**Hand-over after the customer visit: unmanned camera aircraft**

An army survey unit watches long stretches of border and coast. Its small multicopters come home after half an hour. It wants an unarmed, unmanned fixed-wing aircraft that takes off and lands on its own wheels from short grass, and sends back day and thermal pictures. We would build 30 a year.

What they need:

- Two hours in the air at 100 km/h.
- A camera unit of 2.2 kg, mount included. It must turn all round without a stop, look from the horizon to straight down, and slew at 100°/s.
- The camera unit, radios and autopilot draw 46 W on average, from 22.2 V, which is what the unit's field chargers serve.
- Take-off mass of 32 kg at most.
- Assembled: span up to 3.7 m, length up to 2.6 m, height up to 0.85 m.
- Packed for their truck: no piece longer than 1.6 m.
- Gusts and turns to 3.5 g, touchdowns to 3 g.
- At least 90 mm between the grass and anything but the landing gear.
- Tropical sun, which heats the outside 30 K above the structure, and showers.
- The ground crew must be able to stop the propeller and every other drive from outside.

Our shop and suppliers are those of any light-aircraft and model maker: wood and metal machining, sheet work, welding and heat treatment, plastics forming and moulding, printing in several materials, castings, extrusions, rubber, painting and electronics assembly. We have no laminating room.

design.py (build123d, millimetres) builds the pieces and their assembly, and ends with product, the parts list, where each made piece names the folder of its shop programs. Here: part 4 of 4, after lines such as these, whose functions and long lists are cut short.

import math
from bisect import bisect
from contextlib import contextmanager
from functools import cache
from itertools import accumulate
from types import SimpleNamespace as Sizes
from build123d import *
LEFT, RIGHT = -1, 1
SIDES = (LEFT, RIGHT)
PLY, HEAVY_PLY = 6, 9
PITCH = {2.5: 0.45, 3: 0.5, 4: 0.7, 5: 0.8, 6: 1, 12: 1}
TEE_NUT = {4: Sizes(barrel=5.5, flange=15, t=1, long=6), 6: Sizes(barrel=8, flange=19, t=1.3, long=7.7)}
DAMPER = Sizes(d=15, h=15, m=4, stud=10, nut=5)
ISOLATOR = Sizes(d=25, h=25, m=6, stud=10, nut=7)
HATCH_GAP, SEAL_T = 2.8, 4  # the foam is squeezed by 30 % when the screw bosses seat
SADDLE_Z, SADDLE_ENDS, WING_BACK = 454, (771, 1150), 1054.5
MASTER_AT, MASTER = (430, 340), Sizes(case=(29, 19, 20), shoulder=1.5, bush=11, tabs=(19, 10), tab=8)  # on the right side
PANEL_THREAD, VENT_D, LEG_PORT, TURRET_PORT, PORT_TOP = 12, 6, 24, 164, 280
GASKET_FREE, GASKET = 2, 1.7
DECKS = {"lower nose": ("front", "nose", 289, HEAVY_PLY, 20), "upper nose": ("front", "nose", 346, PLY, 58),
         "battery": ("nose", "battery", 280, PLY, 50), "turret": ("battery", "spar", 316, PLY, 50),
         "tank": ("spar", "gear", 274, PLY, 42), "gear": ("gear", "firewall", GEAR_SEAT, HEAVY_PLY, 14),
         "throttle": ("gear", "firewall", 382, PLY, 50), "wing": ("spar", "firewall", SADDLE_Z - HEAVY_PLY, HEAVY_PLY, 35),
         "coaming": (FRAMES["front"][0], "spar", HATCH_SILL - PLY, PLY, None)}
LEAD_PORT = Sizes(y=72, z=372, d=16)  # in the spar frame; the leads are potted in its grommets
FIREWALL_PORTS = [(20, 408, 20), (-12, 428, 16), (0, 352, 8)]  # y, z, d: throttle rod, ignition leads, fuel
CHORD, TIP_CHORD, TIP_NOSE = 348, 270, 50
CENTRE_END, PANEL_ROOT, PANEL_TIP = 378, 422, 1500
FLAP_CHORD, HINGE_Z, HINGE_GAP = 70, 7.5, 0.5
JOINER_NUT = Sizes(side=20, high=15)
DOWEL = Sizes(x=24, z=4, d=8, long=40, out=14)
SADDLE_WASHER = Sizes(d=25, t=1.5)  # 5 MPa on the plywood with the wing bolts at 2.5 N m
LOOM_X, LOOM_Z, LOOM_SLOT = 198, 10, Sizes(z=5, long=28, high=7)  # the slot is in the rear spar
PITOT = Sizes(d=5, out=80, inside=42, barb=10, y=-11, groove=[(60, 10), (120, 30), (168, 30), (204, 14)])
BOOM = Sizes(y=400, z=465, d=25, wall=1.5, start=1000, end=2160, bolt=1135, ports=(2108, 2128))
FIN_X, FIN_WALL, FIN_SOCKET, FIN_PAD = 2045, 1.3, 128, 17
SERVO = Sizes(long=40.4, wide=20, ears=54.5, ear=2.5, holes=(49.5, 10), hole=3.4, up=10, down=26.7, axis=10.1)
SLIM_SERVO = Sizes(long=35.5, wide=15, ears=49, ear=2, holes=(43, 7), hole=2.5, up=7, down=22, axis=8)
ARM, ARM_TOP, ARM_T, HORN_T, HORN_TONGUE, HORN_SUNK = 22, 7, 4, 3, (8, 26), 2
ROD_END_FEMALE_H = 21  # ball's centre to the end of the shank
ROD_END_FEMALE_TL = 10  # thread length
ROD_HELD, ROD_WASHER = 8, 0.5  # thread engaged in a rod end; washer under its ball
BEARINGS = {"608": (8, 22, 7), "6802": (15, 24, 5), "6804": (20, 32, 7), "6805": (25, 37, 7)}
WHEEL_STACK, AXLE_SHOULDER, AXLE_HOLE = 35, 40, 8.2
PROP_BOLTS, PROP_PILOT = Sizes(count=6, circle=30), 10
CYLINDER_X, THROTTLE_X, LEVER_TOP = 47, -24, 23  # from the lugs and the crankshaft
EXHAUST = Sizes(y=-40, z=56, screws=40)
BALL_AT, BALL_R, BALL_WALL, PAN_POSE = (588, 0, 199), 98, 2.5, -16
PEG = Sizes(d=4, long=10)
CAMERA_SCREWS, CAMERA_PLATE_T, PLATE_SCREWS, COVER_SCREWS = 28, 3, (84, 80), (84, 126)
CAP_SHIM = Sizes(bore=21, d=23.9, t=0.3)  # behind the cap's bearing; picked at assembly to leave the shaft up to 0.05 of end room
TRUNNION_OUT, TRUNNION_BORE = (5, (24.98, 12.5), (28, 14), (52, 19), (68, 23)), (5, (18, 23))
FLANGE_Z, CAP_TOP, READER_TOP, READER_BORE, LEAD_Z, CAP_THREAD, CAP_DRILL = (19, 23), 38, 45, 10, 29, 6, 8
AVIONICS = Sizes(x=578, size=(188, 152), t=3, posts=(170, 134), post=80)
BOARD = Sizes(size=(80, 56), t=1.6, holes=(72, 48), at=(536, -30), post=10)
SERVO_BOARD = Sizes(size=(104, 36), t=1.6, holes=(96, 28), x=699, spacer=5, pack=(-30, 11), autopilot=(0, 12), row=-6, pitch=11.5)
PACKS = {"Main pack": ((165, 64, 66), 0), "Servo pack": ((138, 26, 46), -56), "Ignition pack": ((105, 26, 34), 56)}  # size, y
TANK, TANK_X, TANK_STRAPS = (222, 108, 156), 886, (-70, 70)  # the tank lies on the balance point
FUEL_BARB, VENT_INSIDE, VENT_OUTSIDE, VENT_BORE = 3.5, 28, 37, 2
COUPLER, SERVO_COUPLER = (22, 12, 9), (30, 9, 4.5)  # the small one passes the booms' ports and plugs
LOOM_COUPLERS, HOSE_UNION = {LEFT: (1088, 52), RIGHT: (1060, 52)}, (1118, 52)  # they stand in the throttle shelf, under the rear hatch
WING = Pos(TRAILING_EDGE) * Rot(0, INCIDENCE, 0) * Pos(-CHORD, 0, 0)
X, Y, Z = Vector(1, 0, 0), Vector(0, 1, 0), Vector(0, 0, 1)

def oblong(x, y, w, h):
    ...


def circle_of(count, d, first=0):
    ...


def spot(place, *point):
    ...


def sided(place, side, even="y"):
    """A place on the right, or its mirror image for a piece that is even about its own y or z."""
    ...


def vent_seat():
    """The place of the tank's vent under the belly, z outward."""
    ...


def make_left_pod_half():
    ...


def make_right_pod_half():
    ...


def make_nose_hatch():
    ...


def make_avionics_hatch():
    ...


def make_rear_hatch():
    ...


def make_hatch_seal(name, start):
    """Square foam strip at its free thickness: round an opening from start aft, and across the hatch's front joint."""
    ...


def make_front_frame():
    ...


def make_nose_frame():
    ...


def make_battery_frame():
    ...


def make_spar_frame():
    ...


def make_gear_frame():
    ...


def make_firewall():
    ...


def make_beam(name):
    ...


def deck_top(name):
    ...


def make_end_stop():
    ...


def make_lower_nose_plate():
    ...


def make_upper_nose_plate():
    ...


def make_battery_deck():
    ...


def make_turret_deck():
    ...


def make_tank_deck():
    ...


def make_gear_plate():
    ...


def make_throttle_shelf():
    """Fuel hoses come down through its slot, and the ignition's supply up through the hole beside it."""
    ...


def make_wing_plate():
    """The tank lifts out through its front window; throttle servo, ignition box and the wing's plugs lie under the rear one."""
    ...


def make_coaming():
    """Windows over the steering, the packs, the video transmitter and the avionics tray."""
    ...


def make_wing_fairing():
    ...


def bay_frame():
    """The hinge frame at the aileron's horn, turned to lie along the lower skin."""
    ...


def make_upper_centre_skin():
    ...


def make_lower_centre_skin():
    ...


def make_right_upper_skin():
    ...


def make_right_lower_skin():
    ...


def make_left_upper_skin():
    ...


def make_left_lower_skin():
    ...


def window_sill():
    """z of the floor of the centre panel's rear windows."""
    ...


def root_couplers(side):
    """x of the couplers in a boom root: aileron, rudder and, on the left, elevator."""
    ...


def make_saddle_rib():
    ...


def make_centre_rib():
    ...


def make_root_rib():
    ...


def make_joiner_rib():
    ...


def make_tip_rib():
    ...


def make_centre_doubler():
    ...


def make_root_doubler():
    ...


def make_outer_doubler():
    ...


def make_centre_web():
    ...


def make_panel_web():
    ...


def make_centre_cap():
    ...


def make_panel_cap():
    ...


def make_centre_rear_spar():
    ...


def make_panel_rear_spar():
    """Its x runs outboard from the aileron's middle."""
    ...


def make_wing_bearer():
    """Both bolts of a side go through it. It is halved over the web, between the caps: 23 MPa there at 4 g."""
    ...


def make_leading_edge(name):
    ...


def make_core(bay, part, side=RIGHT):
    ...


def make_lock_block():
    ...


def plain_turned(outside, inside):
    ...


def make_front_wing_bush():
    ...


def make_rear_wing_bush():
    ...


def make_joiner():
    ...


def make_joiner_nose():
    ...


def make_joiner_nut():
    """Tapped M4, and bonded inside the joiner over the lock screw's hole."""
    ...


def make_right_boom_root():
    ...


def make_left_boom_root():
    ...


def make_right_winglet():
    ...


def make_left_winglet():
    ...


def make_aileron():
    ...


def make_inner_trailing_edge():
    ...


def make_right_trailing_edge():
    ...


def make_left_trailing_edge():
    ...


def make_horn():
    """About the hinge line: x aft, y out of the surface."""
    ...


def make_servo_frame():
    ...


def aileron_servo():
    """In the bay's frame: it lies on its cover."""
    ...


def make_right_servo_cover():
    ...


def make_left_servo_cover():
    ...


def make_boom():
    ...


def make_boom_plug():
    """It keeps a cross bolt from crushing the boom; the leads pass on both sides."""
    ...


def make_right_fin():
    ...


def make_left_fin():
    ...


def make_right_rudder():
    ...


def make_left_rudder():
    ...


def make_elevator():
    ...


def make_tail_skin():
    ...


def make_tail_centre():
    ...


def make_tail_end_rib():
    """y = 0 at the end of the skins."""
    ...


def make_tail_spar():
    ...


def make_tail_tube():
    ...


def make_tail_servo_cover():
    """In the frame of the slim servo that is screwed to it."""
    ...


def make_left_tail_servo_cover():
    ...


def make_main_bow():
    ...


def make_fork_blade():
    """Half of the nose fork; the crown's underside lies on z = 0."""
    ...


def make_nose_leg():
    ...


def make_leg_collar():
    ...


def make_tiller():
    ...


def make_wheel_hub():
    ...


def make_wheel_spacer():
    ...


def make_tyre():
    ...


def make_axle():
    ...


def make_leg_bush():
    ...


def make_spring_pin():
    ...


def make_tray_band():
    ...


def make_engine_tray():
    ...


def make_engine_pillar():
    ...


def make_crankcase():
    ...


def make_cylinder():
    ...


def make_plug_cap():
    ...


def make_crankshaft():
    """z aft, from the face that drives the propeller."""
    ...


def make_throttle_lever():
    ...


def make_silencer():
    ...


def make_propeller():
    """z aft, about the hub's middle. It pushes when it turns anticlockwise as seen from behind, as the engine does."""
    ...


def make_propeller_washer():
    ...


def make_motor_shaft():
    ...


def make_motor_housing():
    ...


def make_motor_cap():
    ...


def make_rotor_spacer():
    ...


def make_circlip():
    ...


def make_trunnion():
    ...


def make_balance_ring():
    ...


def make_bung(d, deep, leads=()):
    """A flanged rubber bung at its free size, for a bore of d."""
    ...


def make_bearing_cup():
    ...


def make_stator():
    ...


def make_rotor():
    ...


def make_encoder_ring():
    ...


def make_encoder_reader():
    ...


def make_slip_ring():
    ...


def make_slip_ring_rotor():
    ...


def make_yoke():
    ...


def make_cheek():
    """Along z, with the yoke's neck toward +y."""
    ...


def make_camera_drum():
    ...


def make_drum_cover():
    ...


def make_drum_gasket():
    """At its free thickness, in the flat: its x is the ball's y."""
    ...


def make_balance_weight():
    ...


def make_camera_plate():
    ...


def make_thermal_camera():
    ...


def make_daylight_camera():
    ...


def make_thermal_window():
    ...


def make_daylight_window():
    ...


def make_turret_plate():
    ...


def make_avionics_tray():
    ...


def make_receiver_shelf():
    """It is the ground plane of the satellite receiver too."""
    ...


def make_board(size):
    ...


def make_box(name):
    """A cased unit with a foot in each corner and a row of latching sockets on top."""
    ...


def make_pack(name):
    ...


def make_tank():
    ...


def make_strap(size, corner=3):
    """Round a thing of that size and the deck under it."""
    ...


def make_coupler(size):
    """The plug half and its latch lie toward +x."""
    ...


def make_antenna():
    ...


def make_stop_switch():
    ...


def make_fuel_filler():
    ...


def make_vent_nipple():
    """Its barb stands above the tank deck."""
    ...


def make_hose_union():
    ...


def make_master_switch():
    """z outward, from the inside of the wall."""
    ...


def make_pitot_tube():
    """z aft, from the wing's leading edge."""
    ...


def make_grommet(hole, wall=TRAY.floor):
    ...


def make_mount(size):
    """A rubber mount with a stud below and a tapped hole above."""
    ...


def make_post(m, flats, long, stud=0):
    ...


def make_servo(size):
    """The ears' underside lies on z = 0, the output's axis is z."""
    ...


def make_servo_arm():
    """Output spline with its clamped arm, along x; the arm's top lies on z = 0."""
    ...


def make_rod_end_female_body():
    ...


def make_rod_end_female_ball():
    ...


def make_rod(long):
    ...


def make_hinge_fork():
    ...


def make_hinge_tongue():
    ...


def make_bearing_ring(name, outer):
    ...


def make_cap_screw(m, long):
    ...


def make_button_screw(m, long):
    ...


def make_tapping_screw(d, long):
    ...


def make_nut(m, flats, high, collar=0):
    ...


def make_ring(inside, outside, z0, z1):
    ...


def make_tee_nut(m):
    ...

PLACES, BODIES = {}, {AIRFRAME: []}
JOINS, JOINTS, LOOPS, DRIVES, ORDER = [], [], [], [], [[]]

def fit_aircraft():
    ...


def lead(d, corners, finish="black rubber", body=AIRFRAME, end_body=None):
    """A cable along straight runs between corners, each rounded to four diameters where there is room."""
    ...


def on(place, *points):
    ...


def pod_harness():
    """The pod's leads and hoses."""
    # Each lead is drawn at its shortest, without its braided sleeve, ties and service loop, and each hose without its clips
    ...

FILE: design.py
def wing_harness():
    """Leads and pitot hose from the throttle shelf through wing and booms."""
    level, reach = window_sill() + SERVO_COUPLER[2] / 2, SERVO_COUPLER[0] / 2

    def into_wing(point, top, y, side):
        slot = on(WING, (CHORD - FLAP_CHORD + 20, y, LOOM_SLOT.z - 1.2), (LOOM_X, y, LOOM_SLOT.z), (LOOM_X, side * 45, LOOM_Z))
        return [(*point, top), (*point, 438), *slot]

    leads = []
    for side in SIDES:
        aileron, *tail = root_couplers(side)
        plug, y = side * (PANEL_ROOT + reach), side * BOOM.y
        loom = into_wing(LOOM_COUPLERS[side], DECKS["throttle"][2] + COUPLER[0], side * 8, side)
        for x in root_couplers(side):
            leads.append(lead(2.5, loom + on(WING, (LOOM_X, side * 360, LOOM_Z), (x, side * 385, level), (x, side * (PANEL_ROOT - reach), level))))
        servo = sided(WING * bay_frame() * aileron_servo(), side)
        leads.append(lead(3, on(WING, (aileron, plug, level), (LOOM_X, side * 500, LOOM_Z), (LOOM_X, side * 1160, LOOM_Z), (218, side * 1180, LOOM_Z), (218, side * 1258, LOOM_Z))
                          + on(servo, (-8, 0, -SERVO.down - 26), (-8, 0, -SERVO.down))))
        for x, port in zip(tail, BOOM.ports[::-1]):
            back, bight = x - 17, plug + side * 14  # out of the boom root's open face and back into its plug
            way = on(WING, (x, plug, level), (x, bight, level), (back, bight, 15), (back, y - side * 4, 15))
            way += [(BOOM.start, y - side * 4, BOOM.z + 5), (1060, y + side * 8, BOOM.z), (1200, y + side * 8, BOOM.z), (2020, y, BOOM.z + 8), (2088, y, BOOM.z + 8)]
            rudder = [(port, y, BOOM.z + 8), (port, y, 432)]
            elevator = [(port, y + side * 9, BOOM.z), (port, y - side * (FIN_PAD - reach), BOOM.z)]
            leads.append(lead(2.5, way + (rudder if port == BOOM.ports[1] else elevator)))
    leads.append(lead(2.5, [(BOOM.ports[0], FIN_PAD + reach - BOOM.y, BOOM.z), (BOOM.ports[0], -35, BOOM.z)]))
    tip, groove = PITOT.inside + PITOT.barb, CENTRE_END + 4
    hose = on(WING, (tip, BOOM.y + PITOT.y, DOWEL.z), (tip + 7, BOOM.y + PITOT.y, DOWEL.z), (tip + 20, groove, 14),
              *[(x, groove, z) for x, z in PITOT.groove[1:]], (LOOM_X, 340, LOOM_Z))
    return leads + [lead(4, hose + into_wing(HOSE_UNION, deck_top("throttle") + 12, 0, RIGHT)[::-1], "clear")]


def copies(piece, shape):
    return [place * shape for place in PLACES[piece]]


# ======== Parts list

GREY, ALU = "#dfe2e6 paint", "aluminium 6061-T6"
ENGINE_UNIT = "two-stroke petrol aero engine 70 cc, 4.3 kW at 7500 rpm, with carburettor"
SERVO_UNIT = "digital servo, standard case, metal gears, 2 N m, with 22 mm aluminium clamp arm"
SLIM_SERVO_UNIT = "digital servo, 15 mm case, metal gears, 2.2 N m, with 22 mm aluminium clamp arm"
MOTOR_UNIT = "frameless torque motor 40 x 8, bore 17, 0.1 N m, 24 V"
ROD_END_UNIT = "female rod end M3, right-hand, bore 3, 2.4 kN"
HINGE_UNIT = "pinned hinge point 4.7 x 32"
SLIP_RING_UNIT = "capsule slip ring 22 x 42, flange 44.5, 24 ways of 2 A"
BEARING_UNITS = {name: f"ball bearing {name}-2RS, {d} x {outside} x {wide}, sealed" for name, (d, outside, wide) in BEARINGS.items()}


def made(folder, material, finish, **more):
    return {"folder": folder, "material": material, "finish": finish} | more


def bought(name, material, finish, grams, **more):
    return {"bought": name, "material": material, "finish": finish, "grams": grams} | more


def thread(m, start, run, male=False):
    return {"male": male, "d": m, "pitch": PITCH[m], "from": list(start), "to": list(Vector(start) + run)}


def mount_threads(size):
    return [thread(size.m, (0, 0, 0), Z * -size.stud, True), thread(size.m, (0, 0, size.h), Z * -size.nut)]


CAMERA_THREADS = [thread(3, (x, y, 0), Z * 6) for x, y in oblong(0, 0, CAMERA_SCREWS, CAMERA_SCREWS)]
LOCK_THREADS = [thread(4, (0, 0, JOINER_NUT.high / 2), Z * -JOINER_NUT.high)]
ARM_THREAD = [thread(3, (ARM, 0, 0), Z * -ARM_T)]


if __name__ == "__main__":
    fit_aircraft()
    assembly = Compound(children=[
        *copies("Left pod half", make_left_pod_half()),  # Left pod half
        *copies("Right pod half", make_right_pod_half()),  # Right pod half
        *copies("Upper centre skin", make_upper_centre_skin()),  # Upper centre skin
        *copies("Lower centre skin", make_lower_centre_skin()),  # Lower centre skin
        *copies("Right upper skin", make_right_upper_skin()),  # Right upper skin
        *copies("Right lower skin", make_right_lower_skin()),  # Right lower skin
        *copies("Left upper skin", make_left_upper_skin()),  # Left upper skin
        *copies("Left lower skin", make_left_lower_skin()),  # Left lower skin
        *copies("Tail skin", make_tail_skin()),  # Tail skin
        *copies("Nose hatch", make_nose_hatch()),  # Nose hatch
        *copies("Avionics hatch", make_avionics_hatch()),  # Avionics hatch
        *copies("Rear hatch", make_rear_hatch()),  # Rear hatch
        *copies("Wing fairing", make_wing_fairing()),  # Wing fairing
        *copies("Right boom root", make_right_boom_root()),  # Right boom root
        *copies("Left boom root", make_left_boom_root()),  # Left boom root
        *copies("Right winglet", make_right_winglet()),  # Right winglet
        *copies("Left winglet", make_left_winglet()),  # Left winglet
        *copies("Right servo cover", make_right_servo_cover()),  # Right servo cover
        *copies("Left servo cover", make_left_servo_cover()),  # Left servo cover
        *copies("Right fin", make_right_fin()),  # Right fin
        *copies("Left fin", make_left_fin()),  # Left fin
        *copies("Tail centre", make_tail_centre()),  # Tail centre
        *copies("Tail end rib", make_tail_end_rib()),  # Tail end rib
        *copies("Front frame", make_front_frame()),  # Front frame
        *copies("Nose frame", make_nose_frame()),  # Nose frame
        *copies("Battery frame", make_battery_frame()),  # Battery frame
        *copies("Spar frame", make_spar_frame()),  # Spar frame
        *copies("Gear frame", make_gear_frame()),  # Gear frame
        *copies("Firewall", make_firewall()),  # Firewall
        *copies("Lower nose plate", make_lower_nose_plate()),  # Lower nose plate
        *copies("Upper nose plate", make_upper_nose_plate()),  # Upper nose plate
        *copies("Battery deck", make_battery_deck()),  # Battery deck
        *copies("Turret deck", make_turret_deck()),  # Turret deck
        *copies("Tank deck", make_tank_deck()),  # Tank deck
        *copies("Gear plate", make_gear_plate()),  # Gear plate
        *copies("Throttle shelf", make_throttle_shelf()),  # Throttle shelf
        *copies("Wing plate", make_wing_plate()),  # Wing plate
        *copies("Coaming", make_coaming()),  # Coaming
        *copies("End stop", make_end_stop()),  # End stop
        *copies("Saddle rib", make_saddle_rib()),  # Saddle rib
        *copies("Centre rib", make_centre_rib()),  # Centre rib
        *copies("Root rib", make_root_rib()),  # Root rib
        *copies("Joiner rib", make_joiner_rib()),  # Joiner rib
        *copies("Tip rib", make_tip_rib()),  # Tip rib
        *copies("Centre doubler", make_centre_doubler()),  # Centre doubler
        *copies("Root doubler", make_root_doubler()),  # Root doubler
        *copies("Outer doubler", make_outer_doubler()),  # Outer doubler
        *copies("Centre web", make_centre_web()),  # Centre web
        *copies("Panel web", make_panel_web()),  # Panel web
        *copies("Centre rear spar", make_centre_rear_spar()),  # Centre rear spar
        *copies("Panel rear spar", make_panel_rear_spar()),  # Panel rear spar
        *copies("Servo frame", make_servo_frame()),  # Servo frame
        *copies("Longeron", make_beam("Longeron")),  # Longeron
        *copies("Gear beam", make_beam("Gear beam")),  # Gear beam
        *copies("Centre cap", make_centre_cap()),  # Centre cap
        *copies("Panel cap", make_panel_cap()),  # Panel cap
        *copies("Tail spar", make_tail_spar()),  # Tail spar
        *copies("Centre leading edge", make_leading_edge("Centre")),  # Centre leading edge
        *copies("Panel leading edge", make_leading_edge("Panel")),  # Panel leading edge
        *copies("Wing bearer", make_wing_bearer()),  # Wing bearer
        *copies("Lock block", make_lock_block()),  # Lock block
        *copies("Middle aft core", make_core("Middle", "aft")),  # Middle aft core
        *copies("Centre nose core", make_core("Centre", "nose")),  # Centre nose core
        *copies("Centre aft core", make_core("Centre", "aft")),  # Centre aft core
        *copies("Right root nose core", make_core("Root", "nose", RIGHT)),  # Right root nose core
        *copies("Right root aft core", make_core("Root", "aft", RIGHT)),  # Right root aft core
        *copies("Right outer nose core", make_core("Outer", "nose", RIGHT)),  # Right outer nose core
        *copies("Right outer aft core", make_core("Outer", "aft", RIGHT)),  # Right outer aft core
        *copies("Left root nose core", make_core("Root", "nose", LEFT)),  # Left root nose core
        *copies("Left root aft core", make_core("Root", "aft", LEFT)),  # Left root aft core
        *copies("Left outer nose core", make_core("Outer", "nose", LEFT)),  # Left outer nose core
        *copies("Left outer aft core", make_core("Outer", "aft", LEFT)),  # Left outer aft core
        *copies("Aileron", make_aileron()),  # Aileron
        *copies("Inner trailing edge", make_inner_trailing_edge()),  # Inner trailing edge
        *copies("Right trailing edge", make_right_trailing_edge()),  # Right trailing edge
        *copies("Left trailing edge", make_left_trailing_edge()),  # Left trailing edge
        *copies("Right rudder", make_right_rudder()),  # Right rudder
        *copies("Left rudder", make_left_rudder()),  # Left rudder
        *copies("Elevator", make_elevator()),  # Elevator
        *copies("Tail servo cover", make_tail_servo_cover()),  # Tail servo cover
        *copies("Left tail servo cover", make_left_tail_servo_cover()),  # Left tail servo cover
        *copies("Front wing bush", make_front_wing_bush()),  # Front wing bush
        *copies("Rear wing bush", make_rear_wing_bush()),  # Rear wing bush
        *copies("Joiner", make_joiner()),  # Joiner
        *copies("Joiner nut", make_joiner_nut()),  # Joiner nut
        *copies("Horn", make_horn()),  # Horn
        *copies("Tail tube", make_tail_tube()),  # Tail tube
        *copies("Receiver shelf", make_receiver_shelf()),  # Receiver shelf
        *copies("Bearing cup", make_bearing_cup()),  # Bearing cup
        *copies("Tiller", make_tiller()),  # Tiller
        *copies("Wheel hub", make_wheel_hub()),  # Wheel hub
        *copies("Wheel spacer", make_wheel_spacer()),  # Wheel spacer
        *copies("Propeller washer", make_propeller_washer()),  # Propeller washer
        *copies("Motor housing", make_motor_housing()),  # Motor housing
        *copies("Motor cap", make_motor_cap()),  # Motor cap
        *copies("Rotor spacer", make_rotor_spacer()),  # Rotor spacer
        *copies("Trunnion", make_trunnion()),  # Trunnion
        *copies("Camera plate", make_camera_plate()),  # Camera plate
        *copies("Turret plate", make_turret_plate()),  # Turret plate
        *copies("Avionics tray", make_avionics_tray()),  # Avionics tray
        *copies("Engine tray", make_engine_tray()),  # Engine tray
        *copies("Balance weight", make_balance_weight()),  # Balance weight
        *copies("Balance ring", make_balance_ring()),  # Balance ring
        *copies("Motor shaft", make_motor_shaft()),  # Motor shaft
        *copies("Boom", make_boom()),  # Boom
        *copies("Main bow", make_main_bow()),  # Main bow
        *copies("Engine pillar", make_engine_pillar()),  # Engine pillar
        *copies("Boom plug", make_boom_plug()),  # Boom plug
        *copies("Joiner nose", make_joiner_nose()),  # Joiner nose
        *copies("Leg collar", make_leg_collar()),  # Leg collar
        *copies("Fork blade", make_fork_blade()),  # Fork blade
        *copies("Nose leg", make_nose_leg()),  # Nose leg
        *copies("Tray band", make_tray_band()),  # Tray band
        *copies("Yoke", make_yoke()),  # Yoke
        *copies("Cheek", make_cheek()),  # Cheek
        *copies("Camera drum", make_camera_drum()),  # Camera drum
        *copies("Drum cover", make_drum_cover()),  # Drum cover
        *copies("Drum gasket", make_drum_gasket()),  # Drum gasket
        *copies("Power board", make_board(BOARD)),  # Power board
        *copies("Servo board", make_board(SERVO_BOARD)),  # Servo board
        *copies("Crankcase", make_crankcase()),  # Crankcase
        *copies("Cylinder", make_cylinder()),  # Cylinder
        *copies("Plug cap", make_plug_cap()),  # Plug cap
        *copies("Crankshaft", make_crankshaft()),  # Crankshaft
        *copies("Throttle lever", make_throttle_lever()),  # Throttle lever
        *copies("Silencer", make_silencer()),  # Silencer
        *copies("Propeller", make_propeller()),  # Propeller
        *copies("Tank", make_tank()),  # Tank
        *copies("Fuel filler", make_fuel_filler()),  # Fuel filler
        *copies("Vent nipple", make_vent_nipple()),  # Vent nipple
        *copies("Hose union", make_hose_union()),  # Hose union
        *copies("Stop switch", make_stop_switch()),  # Stop switch
        *copies("Master switch", make_master_switch()),  # Master switch
        *copies("Antenna", make_antenna()),  # Antenna
        *copies("Panel nut", make_nut(PANEL_THREAD, 15, 3)),  # Panel nut
        *copies("Panel gasket", make_ring(PANEL_THREAD + 0.1, 16, 0, GASKET_FREE)),  # Panel gasket
        *copies("Lead grommet", make_grommet(FIREWALL_PORTS[1][2])),  # Lead grommet
        *copies("Hose grommet", make_grommet(FIREWALL_PORTS[2][2])),  # Hose grommet
        *copies("Frame grommet", make_grommet(LEAD_PORT.d, PLY)),  # Frame grommet
        *copies("Lead sleeve", make_ring(3.05, 4, -5, 1)),  # Lead sleeve
        *copies("Lead bung", make_bung(TRUNNION_BORE[1][0], 6, SIDES)),  # Lead bung
        *copies("Blanking bung", make_bung(READER_BORE, 3)),  # Blanking bung
        *copies("Main hatch seal", make_hatch_seal("Avionics", 0)),  # Main hatch seal
        *copies("Rear hatch seal", make_hatch_seal("Rear", WING_BACK - SEAL_T / 2)),  # Rear hatch seal
        *copies("Pitot tube", make_pitot_tube()),  # Pitot tube
        *copies("Autopilot", make_box("Autopilot")),  # Autopilot
        *copies("Data radio", make_box("Data radio")),  # Data radio
        *copies("Gimbal controller", make_box("Gimbal controller")),  # Gimbal controller
        *copies("Video transmitter", make_box("Video transmitter")),  # Video transmitter
        *copies("Pilot receiver", make_box("Pilot receiver")),  # Pilot receiver
        *copies("Satellite receiver", make_box("Satellite receiver")),  # Satellite receiver
        *copies("Ignition box", make_box("Ignition box")),  # Ignition box
        *copies("Main pack", make_pack("Main pack")),  # Main pack
        *copies("Main pack strap", make_strap(PACKS["Main pack"][0])),  # Main pack strap
        *copies("Servo pack", make_pack("Servo pack")),  # Servo pack
        *copies("Servo pack strap", make_strap(PACKS["Servo pack"][0])),  # Servo pack strap
        *copies("Ignition pack", make_pack("Ignition pack")),  # Ignition pack
        *copies("Ignition pack strap", make_strap(PACKS["Ignition pack"][0])),  # Ignition pack strap
        *copies("Tank strap", make_strap(TANK, 16)),  # Tank strap
        *copies("Lead coupler", make_coupler(COUPLER)),  # Lead coupler
        *copies("Servo coupler", make_coupler(SERVO_COUPLER)),  # Servo coupler
        *copies("Servo case", make_servo(SERVO)),  # Servo case
        *copies("Servo arm", make_servo_arm()),  # Servo arm
        *copies("Slim servo case", make_servo(SLIM_SERVO)),  # Slim servo case
        *copies("Slim servo arm", make_servo_arm()),  # Slim servo arm
        *copies("Rod end", make_rod_end_female_body()),  # Rod end
        *copies("Rod end ball", make_rod_end_female_ball()),  # Rod end ball
        *copies("Hinge fork", make_hinge_fork()),  # Hinge fork
        *copies("Hinge tongue", make_hinge_tongue()),  # Hinge tongue
        *copies("Tyre", make_tyre()),  # Tyre
        *copies("Axle", make_axle()),  # Axle
        *copies("Leg bush", make_leg_bush()),  # Leg bush
        *copies("Spring pin", make_spring_pin()),  # Spring pin
        *copies("Circlip", make_circlip()),  # Circlip
        *copies("Cap shim", make_ring(CAP_SHIM.bore, CAP_SHIM.d, -CAP_SHIM.t, 0)),  # Cap shim
        *copies("Engine isolator", make_mount(ISOLATOR)),  # Engine isolator
        *copies("Damper", make_mount(DAMPER)),  # Damper
        *copies("Tray post", make_post(4, 7, AVIONICS.post)),  # Tray post
        *copies("Board post", make_post(3, 5.5, BOARD.post, 6)),  # Board post
        *copies("Board spacer", make_ring(3.2, 6, 0, SERVO_BOARD.spacer)),  # Board spacer
        *copies("Stator", make_stator()),  # Stator
        *copies("Rotor", make_rotor()),  # Rotor
        *copies("Encoder ring", make_encoder_ring()),  # Encoder ring
        *copies("Encoder reader", make_encoder_reader()),  # Encoder reader
        *copies("Slip ring", make_slip_ring()),  # Slip ring
        *copies("Slip ring rotor", make_slip_ring_rotor()),  # Slip ring rotor
        *copies("Thermal camera", make_thermal_camera()),  # Thermal camera
        *copies("Daylight camera", make_daylight_camera()),  # Daylight camera
        *copies("Thermal window", make_thermal_window()),  # Thermal window
        *copies("Daylight window", make_daylight_window()),  # Daylight window
        *copies("Bearing 608 inner ring", make_bearing_ring("608", False)),  # Bearing 608 inner ring
        *copies("Bearing 608 outer ring", make_bearing_ring("608", True)),  # Bearing 608 outer ring
        *copies("Bearing 6802 inner ring", make_bearing_ring("6802", False)),  # Bearing 6802 inner ring
        *copies("Bearing 6802 outer ring", make_bearing_ring("6802", True)),  # Bearing 6802 outer ring
        *copies("Bearing 6804 inner ring", make_bearing_ring("6804", False)),  # Bearing 6804 inner ring
        *copies("Bearing 6804 outer ring", make_bearing_ring("6804", True)),  # Bearing 6804 outer ring
        *copies("Bearing 6805 inner ring", make_bearing_ring("6805", False)),  # Bearing 6805 inner ring
        *copies("Bearing 6805 outer ring", make_bearing_ring("6805", True)),  # Bearing 6805 outer ring
        *copies("Pushrod M3x25", make_rod(25)),  # Pushrod M3x25
        *copies("Pushrod M3x40", make_rod(40)),  # Pushrod M3x40
        *copies("Pushrod M3x60", make_rod(60)),  # Pushrod M3x60
        *copies("Pushrod M3x70", make_rod(70)),  # Pushrod M3x70
        *copies("Pushrod M3x90", make_rod(90)),  # Pushrod M3x90
        *copies("Screw M2.5x10", make_cap_screw(2.5, 10)),  # Screw M2.5x10
        *copies("Screw M2.5x12", make_cap_screw(2.5, 12)),  # Screw M2.5x12
        *copies("Screw M2.5x16", make_cap_screw(2.5, 16)),  # Screw M2.5x16
        *copies("Screw M3x6", make_cap_screw(3, 6)),  # Screw M3x6
        *copies("Screw M3x8", make_cap_screw(3, 8)),  # Screw M3x8
        *copies("Screw M3x10", make_cap_screw(3, 10)),  # Screw M3x10
        *copies("Screw M3x16", make_cap_screw(3, 16)),  # Screw M3x16
        *copies("Screw M4x8", make_button_screw(4, 8)),  # Screw M4x8
        *copies("Screw M4x12", make_button_screw(4, 12)),  # Screw M4x12
        *copies("Screw M4x16", make_button_screw(4, 16)),  # Screw M4x16
        *copies("Screw M4x20", make_button_screw(4, 20)),  # Screw M4x20
        *copies("Screw M4x40", make_button_screw(4, 40)),  # Screw M4x40
        *copies("Screw M5x14", make_cap_screw(5, 14)),  # Screw M5x14
        *copies("Screw M5x16", make_cap_screw(5, 16)),  # Screw M5x16
        *copies("Screw M5x35", make_cap_screw(5, 35)),  # Screw M5x35
        *copies("Screw M6x10", make_button_screw(6, 10)),  # Screw M6x10
        *copies("Screw M6x40", make_button_screw(6, 40)),  # Screw M6x40
        *copies("Screw M6x80", make_cap_screw(6, 80)),  # Screw M6x80
        *copies("Tapping screw 2.2x6.5", make_tapping_screw(2.2, 6.5)),  # Tapping screw 2.2x6.5
        *copies("Tapping screw 2.9x9.5", make_tapping_screw(2.9, 9.5)),  # Tapping screw 2.9x9.5
        *copies("Tapping screw 2.9x13", make_tapping_screw(2.9, 13)),  # Tapping screw 2.9x13
        *copies("Nut M3", make_nut(3, 5.5, 2.4)),  # Nut M3
        *copies("Nut M4", make_nut(4, 7, 3.2)),  # Nut M4
        *copies("Locknut M4", make_nut(4, 7, 3.2, 1.8)),  # Locknut M4
        *copies("Locknut M6", make_nut(6, 10, 5.2, 1.8)),  # Locknut M6
        *copies("Washer M3", make_ring(3.2, 7, 0, ROD_WASHER)),  # Washer M3
        *copies("Washer M6", make_ring(6.4, 12, 0, 1.6)),  # Washer M6
        *copies("Saddle washer", make_ring(6.4, SADDLE_WASHER.d, 0, SADDLE_WASHER.t)),  # Saddle washer
        *copies("Insert M3", make_ring(3, 4, -4, 0)),  # Insert M3
        *copies("Insert M4", make_ring(4, 5, -6, 0)),  # Insert M4
        *copies("Wing dowel", plain_turned((0, (DOWEL.d, DOWEL.long)), None)),  # Wing dowel
        *copies("Peg", plain_turned((0, (PEG.d, PEG.long)), None)),  # Peg
        *copies("Tee nut M4", make_tee_nut(4)),  # Tee nut M4
        *copies("Tee nut M6", make_tee_nut(6)),  # Tee nut M6
    ])

    product = {
        "name": "Twin-boom pusher camera aircraft",
        "yearly": 30,
        "pieces": {
            "Left pod half": made("left_pod_half", "ABS", GREY),
            "Right pod half": made("right_pod_half", "ABS", GREY),
            "Upper centre skin": made("upper_centre_skin", "ABS", GREY),
            "Lower centre skin": made("lower_centre_skin", "ABS", GREY),
            "Right upper skin": made("right_upper_skin", "ABS", GREY),
            "Right lower skin": made("right_lower_skin", "ABS", GREY),
            "Left upper skin": made("left_upper_skin", "ABS", GREY),
            "Left lower skin": made("left_lower_skin", "ABS", GREY),
            "Tail skin": made("tail_skin", "ABS", GREY),
            "Nose hatch": made("nose_hatch", "PA12", GREY),
            "Avionics hatch": made("avionics_hatch", "PA12", GREY),
            "Rear hatch": made("rear_hatch", "PA12", GREY),
            "Wing fairing": made("wing_fairing", "PA12", GREY),
            "Right boom root": made("right_boom_root", "PA12", GREY),
            "Left boom root": made("left_boom_root", "PA12", GREY),
            "Right winglet": made("right_winglet", "PA12", GREY),
            "Left winglet": made("left_winglet", "PA12", GREY),
            "Right servo cover": made("right_servo_cover", "PA12", GREY),
            "Left servo cover": made("left_servo_cover", "PA12", GREY),
            "Right fin": made("right_fin", "PA12", GREY),
            "Left fin": made("left_fin", "PA12", GREY),
            "Tail centre": made("tail_centre", "PA12", GREY),
            "Tail end rib": made("tail_end_rib", "PA12", GREY),
            "Front frame": made("front_frame", "plywood", "plywood"),
            "Nose frame": made("nose_frame", "plywood", "plywood"),
            "Battery frame": made("battery_frame", "plywood", "plywood"),
            "Spar frame": made("spar_frame", "plywood", "plywood"),
            "Gear frame": made("gear_frame", "plywood", "plywood"),
            "Firewall": made("firewall", "plywood", "plywood"),
            "Lower nose plate": made("lower_nose_plate", "plywood", "plywood"),
            "Upper nose plate": made("upper_nose_plate", "plywood", "plywood"),
            "Battery deck": made("battery_deck", "plywood", "plywood"),
            "Turret deck": made("turret_deck", "plywood", "plywood"),
            "Tank deck": made("tank_deck", "plywood", "plywood"),
            "Gear plate": made("gear_plate", "plywood", "plywood"),
            "Throttle shelf": made("throttle_shelf", "plywood", "plywood"),
            "Wing plate": made("wing_plate", "plywood", "plywood"),
            "Coaming": made("coaming", "plywood", "plywood"),
            "End stop": made("end_stop", "plywood", "plywood"),
            "Saddle rib": made("saddle_rib", "plywood", "plywood"),
            "Centre rib": made("centre_rib", "plywood", "plywood"),
            "Root rib": made("root_rib", "plywood", "plywood"),
            "Joiner rib": made("joiner_rib", "plywood", "plywood"),
            "Tip rib": made("tip_rib", "plywood", "plywood"),
            "Centre doubler": made("centre_doubler", "plywood", "plywood"),
            "Root doubler": made("root_doubler", "plywood", "plywood"),
            "Outer doubler": made("outer_doubler", "plywood", "plywood"),
            "Centre web": made("centre_web", "plywood", "plywood"),
            "Panel web": made("panel_web", "plywood", "plywood"),
            "Centre rear spar": made("centre_rear_spar", "plywood", "plywood"),
            "Panel rear spar": made("panel_rear_spar", "plywood", "plywood"),
            "Servo frame": made("servo_frame", "plywood", "plywood"),
            "Longeron": made("longeron", "ash", "ash"),
            "Gear beam": made("gear_beam", "ash", "ash"),
            "Centre cap": made("centre_cap", "ash", "ash"),
            "Panel cap": made("panel_cap", "spruce", "spruce"),
            "Tail spar": made("tail_spar", "spruce", GREY),
            "Centre leading edge": made("centre_leading_edge", "spruce", "spruce"),
            "Panel leading edge": made("panel_leading_edge", "spruce", "spruce"),
            "Wing bearer": made("wing_bearer", "ash", "ash"),
            "Lock block": made("lock_block", "beech", "beech"),
            "Middle aft core": made("middle_aft_core", "foam", "#a9c8e0 plastic"),
            "Centre nose core": made("centre_nose_core", "foam", "#a9c8e0 plastic"),
            "Centre aft core": made("centre_aft_core", "foam", "#a9c8e0 plastic"),
            "Right root nose core": made("right_root_nose_core", "foam", "#a9c8e0 plastic"),
            "Right root aft core": made("right_root_aft_core", "foam", "#a9c8e0 plastic"),
            "Right outer nose core": made("right_outer_nose_core", "foam", "#a9c8e0 plastic"),
            "Right outer aft core": made("right_outer_aft_core", "foam", "#a9c8e0 plastic"),
            "Left root nose core": made("left_root_nose_core", "foam", "#a9c8e0 plastic"),
            "Left root aft core": made("left_root_aft_core", "foam", "#a9c8e0 plastic"),
            "Left outer nose core": made("left_outer_nose_core", "foam", "#a9c8e0 plastic"),
            "Left outer aft core": made("left_outer_aft_core", "foam", "#a9c8e0 plastic"),
            "Aileron": made("aileron", "cedar", GREY),
            "Inner trailing edge": made("inner_trailing_edge", "cedar", GREY),
            "Right trailing edge": made("right_trailing_edge", "cedar", GREY),
            "Left trailing edge": made("left_trailing_edge", "cedar", GREY),
            "Right rudder": made("right_rudder", "cedar", GREY),
            "Left rudder": made("left_rudder", "cedar", GREY),
            "Elevator": made("elevator", "cedar", GREY),
            "Tail servo cover": made("tail_servo_cover", "PA12", GREY),
            "Left tail servo cover": made("left_tail_servo_cover", "PA12", GREY),
            "Front wing bush": made("front_wing_bush", ALU, "aluminium"),
            "Rear wing bush": made("rear_wing_bush", ALU, "aluminium"),
            "Joiner": made("joiner", ALU, "aluminium"),
            "Joiner nut": made("joiner_nut", ALU, "aluminium", threads=LOCK_THREADS),
            "Horn": made("horn", ALU, "aluminium"),
            "Tail tube": made("tail_tube", ALU, "aluminium"),
            "Receiver shelf": made("receiver_shelf", ALU, "aluminium"),
            "Bearing cup": made("bearing_cup", ALU, "aluminium"),
            "Tiller": made("tiller", ALU, "aluminium"),
            "Wheel hub": made("wheel_hub", ALU, "aluminium"),
            "Wheel spacer": made("wheel_spacer", ALU, "aluminium"),
            "Propeller washer": made("propeller_washer", ALU, "aluminium"),
            "Motor housing": made("motor_housing", ALU, "aluminium"),
            "Motor cap": made("motor_cap", ALU, "aluminium"),
            "Rotor spacer": made("rotor_spacer", ALU, "aluminium"),
            "Trunnion": made("trunnion", ALU, "aluminium"),
            "Camera plate": made("camera_plate", ALU, "aluminium"),
            "Turret plate": made("turret_plate", ALU, "aluminium"),
            "Avionics tray": made("avionics_tray", ALU, "aluminium"),
            "Engine tray": made("engine_tray", ALU, "aluminium"),
            "Balance weight": made("balance_weight", "brass C360", "brass"),
            "Balance ring": made("balance_ring", "brass C360", "brass"),
            "Motor shaft": made("motor_shaft", "aluminium 7075-T6", "aluminium"),
            "Boom": made("boom", ALU, "#6b6d6e paint"),
            "Main bow": made("main_bow", "aluminium 7075-T6", GREY),
            "Engine pillar": made("engine_pillar", ALU, "black anodised aluminium"),
            "Boom plug": made("boom_plug", "PA12", "white plastic"),
            "Joiner nose": made("joiner_nose", "PA12", "white plastic"),
            "Leg collar": made("leg_collar", "structural steel S355", "white paint"),
            "Fork blade": made("fork_blade", "alloy steel 42CrMo4", "white paint"),
            "Nose leg": made("nose_leg", "alloy steel 42CrMo4", "white paint"),
            "Tray band": made("tray_band", "foam", "black rubber"),
            "Yoke": made("yoke", "PA12", "#a3a9b0 paint"),
            "Cheek": made("cheek", "PA12", "#a3a9b0 paint"),
            "Camera drum": made("camera_drum", "PA12", "#a3a9b0 paint"),
            "Drum cover": made("drum_cover", "PA12", "#a3a9b0 paint"),
            "Drum gasket": made("drum_gasket", "foam", "#a3a9b0 rubber"),
            "Power board": made("power_board", "FR4", "green plastic"),
            "Servo board": made("servo_board", "FR4", "green plastic"),
            "Crankcase": bought(ENGINE_UNIT, "aluminium", "aluminium", 850),
            "Cylinder": bought(ENGINE_UNIT, "aluminium", "#c8402c paint", 520, threads=[thread(5, (CYLINDER_X + side * EXHAUST.screws / 2, EXHAUST.y, EXHAUST.z), Y * 12) for side in SIDES]),
            "Plug cap": bought(ENGINE_UNIT, "stainless steel", "steel", 35),
            "Crankshaft": bought(ENGINE_UNIT, "steel", "steel", 270, threads=[thread(5, (x, y, 0), Z * -11.5) for x, y in circle_of(PROP_BOLTS.count, PROP_BOLTS.circle)]),
            "Throttle lever": bought(ENGINE_UNIT, "steel", "steel", 10, threads=ARM_THREAD),
            "Silencer": bought("side silencer for 70 cc engine, two M5 at 40", "aluminium", "#b5ad98 paint", 290),
            "Propeller": bought("three-blade carbon pusher propeller 21.7 x 13.5, 10 pilot, six M5", "carbon fibre", "#2a2624 plastic", 260),
            "Tank": bought("fuel tank 3.5 l with clunk pickup, filter, roll-over vent valve and three barbed elbows, with 2.4 kg of petrol", "HDPE", "white plastic", 2770),
            "Fuel filler": bought("fuel filler valve M12x1 with cap, for 3 mm hose", "aluminium", "aluminium", 12, threads=[thread(PANEL_THREAD, (0, 0, 0), Z * -10, True)]),
            "Vent nipple": bought("tank vent nipple, barbed for 3 mm hose", "aluminium", "black anodised aluminium", 11),
            "Hose union": bought("push-in bulkhead union M12x1 for 4 mm hose", "brass", "nickel", 15, threads=[thread(PANEL_THREAD, (0, 0, 0), Z * -12, True)]),
            "Stop switch": bought("latching push switch M12x1, IP67, 24 V 3 A", "aluminium", "black plastic", 10, threads=[thread(PANEL_THREAD, (0, 0, 0), Z * -10, True)]),
            "Master switch": bought("sealed toggle switch M12x1 with locking lever, two poles, on-off, 28 V 20 A", "PA6", "nickel", 30, threads=[thread(PANEL_THREAD, (0, 0, 0), Z * MASTER.bush, True)]),
            "Antenna": bought("dual-band rod antenna, 50 ohm, M12x1 bulkhead stud", "glass fibre", "#f1eee4 plastic", 110, threads=[thread(PANEL_THREAD, (0, 0, 0), Z * -16, True)]),
            "Panel nut": bought("panel nut M12x1", "brass", "nickel", 2, threads=[thread(PANEL_THREAD, (0, 0, 0), Z * 3)]),
            "Panel gasket": bought("flat rubber washer 12 x 16 x 2", "rubber NBR", "black rubber", 0.2),
            "Lead grommet": bought("rubber grommet for a 16 hole in 4 plate", "rubber NBR", "black rubber", 0.8),
            "Hose grommet": bought("rubber grommet for an 8 hole in 4 plate", "rubber NBR", "black rubber", 0.4),
            "Frame grommet": bought("rubber grommet for a 16 hole in 6 plate", "rubber NBR", "black rubber", 1),
            "Lead sleeve": bought("rubber sleeve bush 3 x 4 x 6", "rubber NBR", "black rubber", 0.04),
            "Lead bung": bought("slit flanged rubber bung for an 18 hole and two 2.5 leads", "rubber NBR", "black rubber", 2.5),
            "Blanking bung": bought("flanged rubber bung for a 10 hole", "rubber NBR", "black rubber", 0.6),
            "Main hatch seal": bought("self-adhesive closed-cell EPDM foam strip 4 x 4, 1.8 m", "foam", "#c9ccd0 rubber", 4.5),
            "Rear hatch seal": bought("self-adhesive closed-cell EPDM foam strip 4 x 4, 0.6 m", "foam", "#c9ccd0 rubber", 1.5),
            "Pitot tube": bought("pitot tube 5 x 132, with a barb for 2.5 mm hose", "aluminium", "aluminium", 6),
            "Autopilot": bought("autopilot 5 V 4 W with inertial, air data and compass sensors, and a second supply input to 8 V that takes over by itself", "aluminium", "black anodised aluminium", 180),
            "Data radio": bought("data radio 12 V 8 W with diplexer", "aluminium", "aluminium", 160),
            "Gimbal controller": bought("two-axis brushless gimbal controller 24 V, 8 A peak a phase", "aluminium", "black anodised aluminium", 90),
            "Video transmitter": bought("video transmitter 12 V 12 W, with its own forced cooling", "aluminium", "aluminium", 190),
            "Pilot receiver": bought("radio control receiver 5 V 0.5 W", "ABS", "black plastic", 25),
            "Satellite receiver": bought("satellite receiver with patch antenna 5 V 0.5 W", "ABS", "black plastic", 45),
            "Ignition box": bought("capacitor discharge ignition 6.6 V 1 A", "aluminium", "aluminium", 130),
            "Main pack": bought("lithium battery pack 22.2 V 12 Ah with protection and thermistor", "lithium cells", "blue plastic", 1530),
            "Main pack strap": bought("hook-and-loop strap 20 x 400", "fabric", "black fabric", 6),
            "Servo pack": bought("LiFe battery pack 6.6 V 5 Ah with protection and thermistor", "lithium cells", "blue plastic", 310),
            "Servo pack strap": bought("hook-and-loop strap 20 x 200", "fabric", "black fabric", 6),
            "Ignition pack": bought("LiFe battery pack 6.6 V 3 Ah with protection and thermistor", "lithium cells", "blue plastic", 180),
            "Ignition pack strap": bought("hook-and-loop strap 20 x 180", "fabric", "black fabric", 6),
            "Tank strap": bought("hook-and-loop strap 20 x 600", "fabric", "black fabric", 14),
            "Lead coupler": bought("latching keyed plug and socket, 9 poles, 5 A", "PA6", "black plastic", 4),
            "Servo coupler": bought("latching keyed plug and socket, 3 poles, 5 A", "PA6", "black plastic", 1.5),
            "Servo case": bought(SERVO_UNIT, "PA6-GF30", "black plastic", 57),
            "Servo arm": bought(SERVO_UNIT, "aluminium", "aluminium", 4, threads=ARM_THREAD),
            "Slim servo case": bought(SLIM_SERVO_UNIT, "aluminium", "black anodised aluminium", 38),
            "Slim servo arm": bought(SLIM_SERVO_UNIT, "aluminium", "aluminium", 4, threads=ARM_THREAD),
            "Rod end": bought(ROD_END_UNIT, "zinc steel", "zinc steel", 4.5, threads=[thread(3, (0, 0, -ROD_END_FEMALE_H), Z * ROD_END_FEMALE_TL)]),
            "Rod end ball": bought(ROD_END_UNIT, "bearing steel", "chrome", 1.5),
            "Hinge fork": bought(HINGE_UNIT, "PA6", "white plastic", 0.5),
            "Hinge tongue": bought(HINGE_UNIT, "PA6", "white plastic", 0.4),
            "Tyre": bought("model aircraft tyre 100 x 30, 64 rim", "rubber NR", "black rubber", 85),
            "Axle": bought("shoulder screw ISO 7379 8 x 40, M6", "alloy steel 42CrMo4", "zinc steel", 22, threads=[thread(6, (0, 0, -AXLE_SHOULDER), Z * -11, True)]),
            "Leg bush": bought("flanged plain bush 12 x 14 x 9, flange 20, plastic", "PA6", "dark grey plastic", 0.8),
            "Spring pin": bought("spring pin ISO 8752 4 x 20", "spring steel", "blackened steel", 1.2),
            "Circlip": bought("external circlip DIN 471 17 x 1", "spring steel", "blackened steel", 0.9),
            "Cap shim": bought("shim ring 21 x 24 x 0.3, from a set in steps of 0.05", "spring steel", "blackened steel", 0.24),
            "Engine isolator": bought("rubber buffer mount 25 x 25 M6, stud 10 mm and tapped hole", "steel and rubber", "black rubber", 30, threads=mount_threads(ISOLATOR)),
            "Damper": bought("rubber buffer mount 15 x 15 M4, stud 10 mm and tapped hole", "steel and rubber", "black rubber", 7, threads=mount_threads(DAMPER)),
            "Tray post": bought("hexagon standoff M4 x 80, female-female, 7 across flats", "aluminium", "aluminium", 6, threads=[thread(4, (0, 0, 0), Z * 12), thread(4, (0, 0, AVIONICS.post), Z * -12)]),
            "Board post": bought("hexagon standoff M3 x 10, male-female, 5.5 across flats, brass", "brass", "brass", 2, threads=[thread(3, (0, 0, 0), Z * -6, True), thread(3, (0, 0, BOARD.post), Z * -8)]),
            "Board spacer": bought("plain spacer 3.2 x 6 x 5, nylon", "PA6", "white plastic", 0.12),
            "Stator": bought(MOTOR_UNIT, "laminated silicon steel", "copper", 61),
            "Rotor": bought(MOTOR_UNIT, "steel ring with neodymium magnets", "nickel", 22.4),
            "Encoder ring": bought("encoder magnet ring 21 x 15", "steel", "blackened steel", 5),
            "Encoder reader": bought("absolute magnetic encoder reader 41, 14 bit, 5 V", "PBT-GF30", "black plastic", 12),
            "Slip ring": bought(SLIP_RING_UNIT, "PC", "black plastic", 36),
            "Slip ring rotor": bought(SLIP_RING_UNIT, "PC", "black plastic", 4),
            "Thermal camera": bought("thermal camera module with 50 mm lens, 24 V 3 W", "aluminium", "black anodised aluminium", 330, threads=CAMERA_THREADS),
            "Daylight camera": bought("full-HD zoom camera module with inertial sensor, 24 V 4 W", "aluminium", "black anodised aluminium", 190, threads=CAMERA_THREADS),
            "Thermal window": bought("coated germanium window 72 x 2", "glass", "#101214 plastic", 43),
            "Daylight window": bought("coated glass window 36 x 2", "glass", "#14181c plastic", 5),
            "Bearing 608 inner ring": bought(BEARING_UNITS["608"], "bearing steel", "chrome", 3.5),
            "Bearing 608 outer ring": bought(BEARING_UNITS["608"], "bearing steel", "chrome", 8.5),
            "Bearing 6802 inner ring": bought(BEARING_UNITS["6802"], "bearing steel", "chrome", 2.5),

            "Bearing 6802 outer ring": bought(BEARING_UNITS["6802"], "bearing steel", "chrome", 5),
            "Bearing 6804 inner ring": bought(BEARING_UNITS["6804"], "bearing steel", "chrome", 6),
            "Bearing 6804 outer ring": bought(BEARING_UNITS["6804"], "bearing steel", "chrome", 12),
            "Bearing 6805 inner ring": bought(BEARING_UNITS["6805"], "bearing steel", "chrome", 7),
            "Bearing 6805 outer ring": bought(BEARING_UNITS["6805"], "bearing steel", "chrome", 15),
            "Pushrod M3x25": {"bought": "ROD M3x25"},
            "Pushrod M3x40": {"bought": "ROD M3x40"},
            "Pushrod M3x60": {"bought": "ROD M3x60"},
            "Pushrod M3x70": {"bought": "ROD M3x70"},
            "Pushrod M3x90": {"bought": "ROD M3x90"},
            "Screw M2.5x10": {"bought": "ISO4762 M2.5x10"},
            "Screw M2.5x12": {"bought": "ISO4762 M2.5x12"},
            "Screw M2.5x16": {"bought": "ISO4762 M2.5x16"},
            "Screw M3x6": {"bought": "ISO4762 M3x6"},
            "Screw M3x8": {"bought": "ISO4762 M3x8"},
            "Screw M3x10": {"bought": "ISO4762 M3x10"},
            "Screw M3x16": {"bought": "ISO4762 M3x16"},
            "Screw M4x8": {"bought": "ISO7380 M4x8"},
            "Screw M4x12": {"bought": "ISO7380 M4x12"},
            "Screw M4x16": {"bought": "ISO7380 M4x16"},
            "Screw M4x20": {"bought": "ISO7380 M4x20"},
            "Screw M4x40": {"bought": "ISO7380 M4x40"},
            "Screw M5x14": {"bought": "ISO4762 M5x14"},
            "Screw M5x16": {"bought": "ISO4762 M5x16"},
            "Screw M5x35": {"bought": "ISO4762 M5x35"},
            "Screw M6x10": {"bought": "ISO7380 M6x10"},
            "Screw M6x40": {"bought": "ISO7380 M6x40"},
            "Screw M6x80": {"bought": "ISO4762 M6x80"},
            "Tapping screw 2.2x6.5": {"bought": "TAPPING 2.2x6.5"},
            "Tapping screw 2.9x9.5": {"bought": "TAPPING 2.9x9.5"},
            "Tapping screw 2.9x13": {"bought": "TAPPING 2.9x13"},
            "Nut M3": {"bought": "ISO4032 M3"},
            "Nut M4": {"bought": "ISO4032 M4"},
            "Locknut M4": {"bought": "ISO10511 M4"},
            "Locknut M6": {"bought": "ISO7040 M6"},
            "Washer M3": {"bought": "ISO7089 M3"},
            "Washer M6": {"bought": "ISO7089 M6"},
            "Saddle washer": bought("penny washer M6 x 25 x 1.5", "mild steel", "zinc steel", 5.4),
            "Insert M3": {"bought": "INSERT M3x4"},
            "Insert M4": {"bought": "INSERT M4x6"},
            "Wing dowel": {"bought": "ISO2338 8x40"},
            "Peg": {"bought": "ISO2338 4x10"},
            "Tee nut M4": bought("tee nut M4 x 7, four prongs, steel", "mild steel", "zinc steel", 1.8, threads=[thread(4, (0, 0, TEE_NUT[4].t), Z * -(TEE_NUT[4].t + TEE_NUT[4].long))]),
            "Tee nut M6": bought("tee nut M6 x 9, four prongs, steel", "mild steel", "zinc steel", 3.8, threads=[thread(6, (0, 0, TEE_NUT[6].t), Z * -(TEE_NUT[6].t + TEE_NUT[6].long))]),
        },
        "bodies": BODIES,
        "joins": JOINS,
        "joints": JOINTS,
        "loops": LOOPS,
        "drives": DRIVES,
        "tools": [{"on": "Turret plate-1", "at": list(BALL_AT), "payload_kg": 2.2}],
        "balances": True,  # it flies; on the ground it stands on its three wheels
        "rolls": {"along": [-1, 0, 0], "wheels": [["nose wheel", "Tyre-1"], ["left wheel", "Tyre-2"], ["right wheel", "Tyre-3"]]},
        # Rails
        #   22.2 V: main pack -> master switch -> power board, where each branch has its own fuse
        #     10 A -> gimbal controller (8 A peak; four slip ring ways a tilt phase), and from it 1 A -> slip ring -> both cameras
        #     2 A -> 12 V converter -> data radio (0.7 A), video transmitter (1 A)
        #     1 A -> 5 V converter -> autopilot (0.8 A) -> relay coil, pilot's receiver, satellite receiver
        #   6.6 V, 20 A: servo pack -> master switch -> servo board, where each branch has a self-resetting fuse
        #     3 A -> each of seven servos (2.6 A at stall); 1.5 A -> the autopilot's second supply input, which takes over if the 5 V fails
        #   6.6 V, 3 A fuse: ignition pack -> relay on the power board -> stop switch -> ignition box
        # Drives and sensors
        #   steering and throttle servos: servo board, a lead each along the pod's left side
        #   aileron, rudder and elevator servos: servo board, a loom a side to the couplers under the rear hatch, through the rear spar and
        #     the ribs to those in the boom roots, and on; the elevator's lead has one more at the tailplane's left end
        #   pan motor and encoder: gimbal controller, direct; tilt motor, encoder and cameras: through slip ring, pan shaft and yoke
        #   spark plug and crank sensor: ignition box, through the firewall; pitot tube: hose to the union under the rear hatch, and on to the autopilot
        #   video: gimbal controller -> video transmitter -> the data radio's diplexer -> antenna
        # Stop: the master switch cuts servos, turret and autopilot, so the relay opens and all ten drives stop. The stop switch lies in
        # series with the relay and stops the engine alone. No brakes.
        "cables": pod_harness() + wing_harness(),
        "order": ORDER[0],
        "show": [
            {"move": {"left aileron": 20, "right aileron": -20, "elevator": 25, "left rudder": 25, "right rudder": 25, "steering": 30, "throttle": -37, "propeller": 360}, "seconds": 1},
            {"move": {"left aileron": -20, "right aileron": 20, "elevator": -25, "left rudder": -25, "right rudder": -25, "steering": -30, "propeller": 1080}, "seconds": 1.2},
            {"move": {"left aileron": 0, "right aileron": 0, "elevator": 0, "left rudder": 0, "right rudder": 0, "steering": 0, "pan": -164, "tilt": 20, "propeller": 1800}, "seconds": 1.2},
            {"move": {"throttle": 37, "roll": 600, "elevator": 12, "tilt": 90, "propeller": 3240}, "seconds": 1.5},
            {"move": {"throttle": 0, "roll": 1000, "elevator": 0, "pan": -360, "tilt": 0, "propeller": 4320}, "seconds": 1.5},
        ],
        "spec": {"size": [2310, 3350, 780], "volts": 22.2, "watts": 46, "run_hours": 2, "grams": 26000,
                 # The tank breathes through its vent; petrol runs only in hoses and bought units
                 "flows": [{"of": "air", "bar": 0.01, "in": list(spot(vent_seat(), 0, 0, VENT_OUTSIDE - 2)),
                            "out": list(spot(vent_seat(), 0, 0, 2 - VENT_INSIDE)), "bore": 1.5}]},
    }
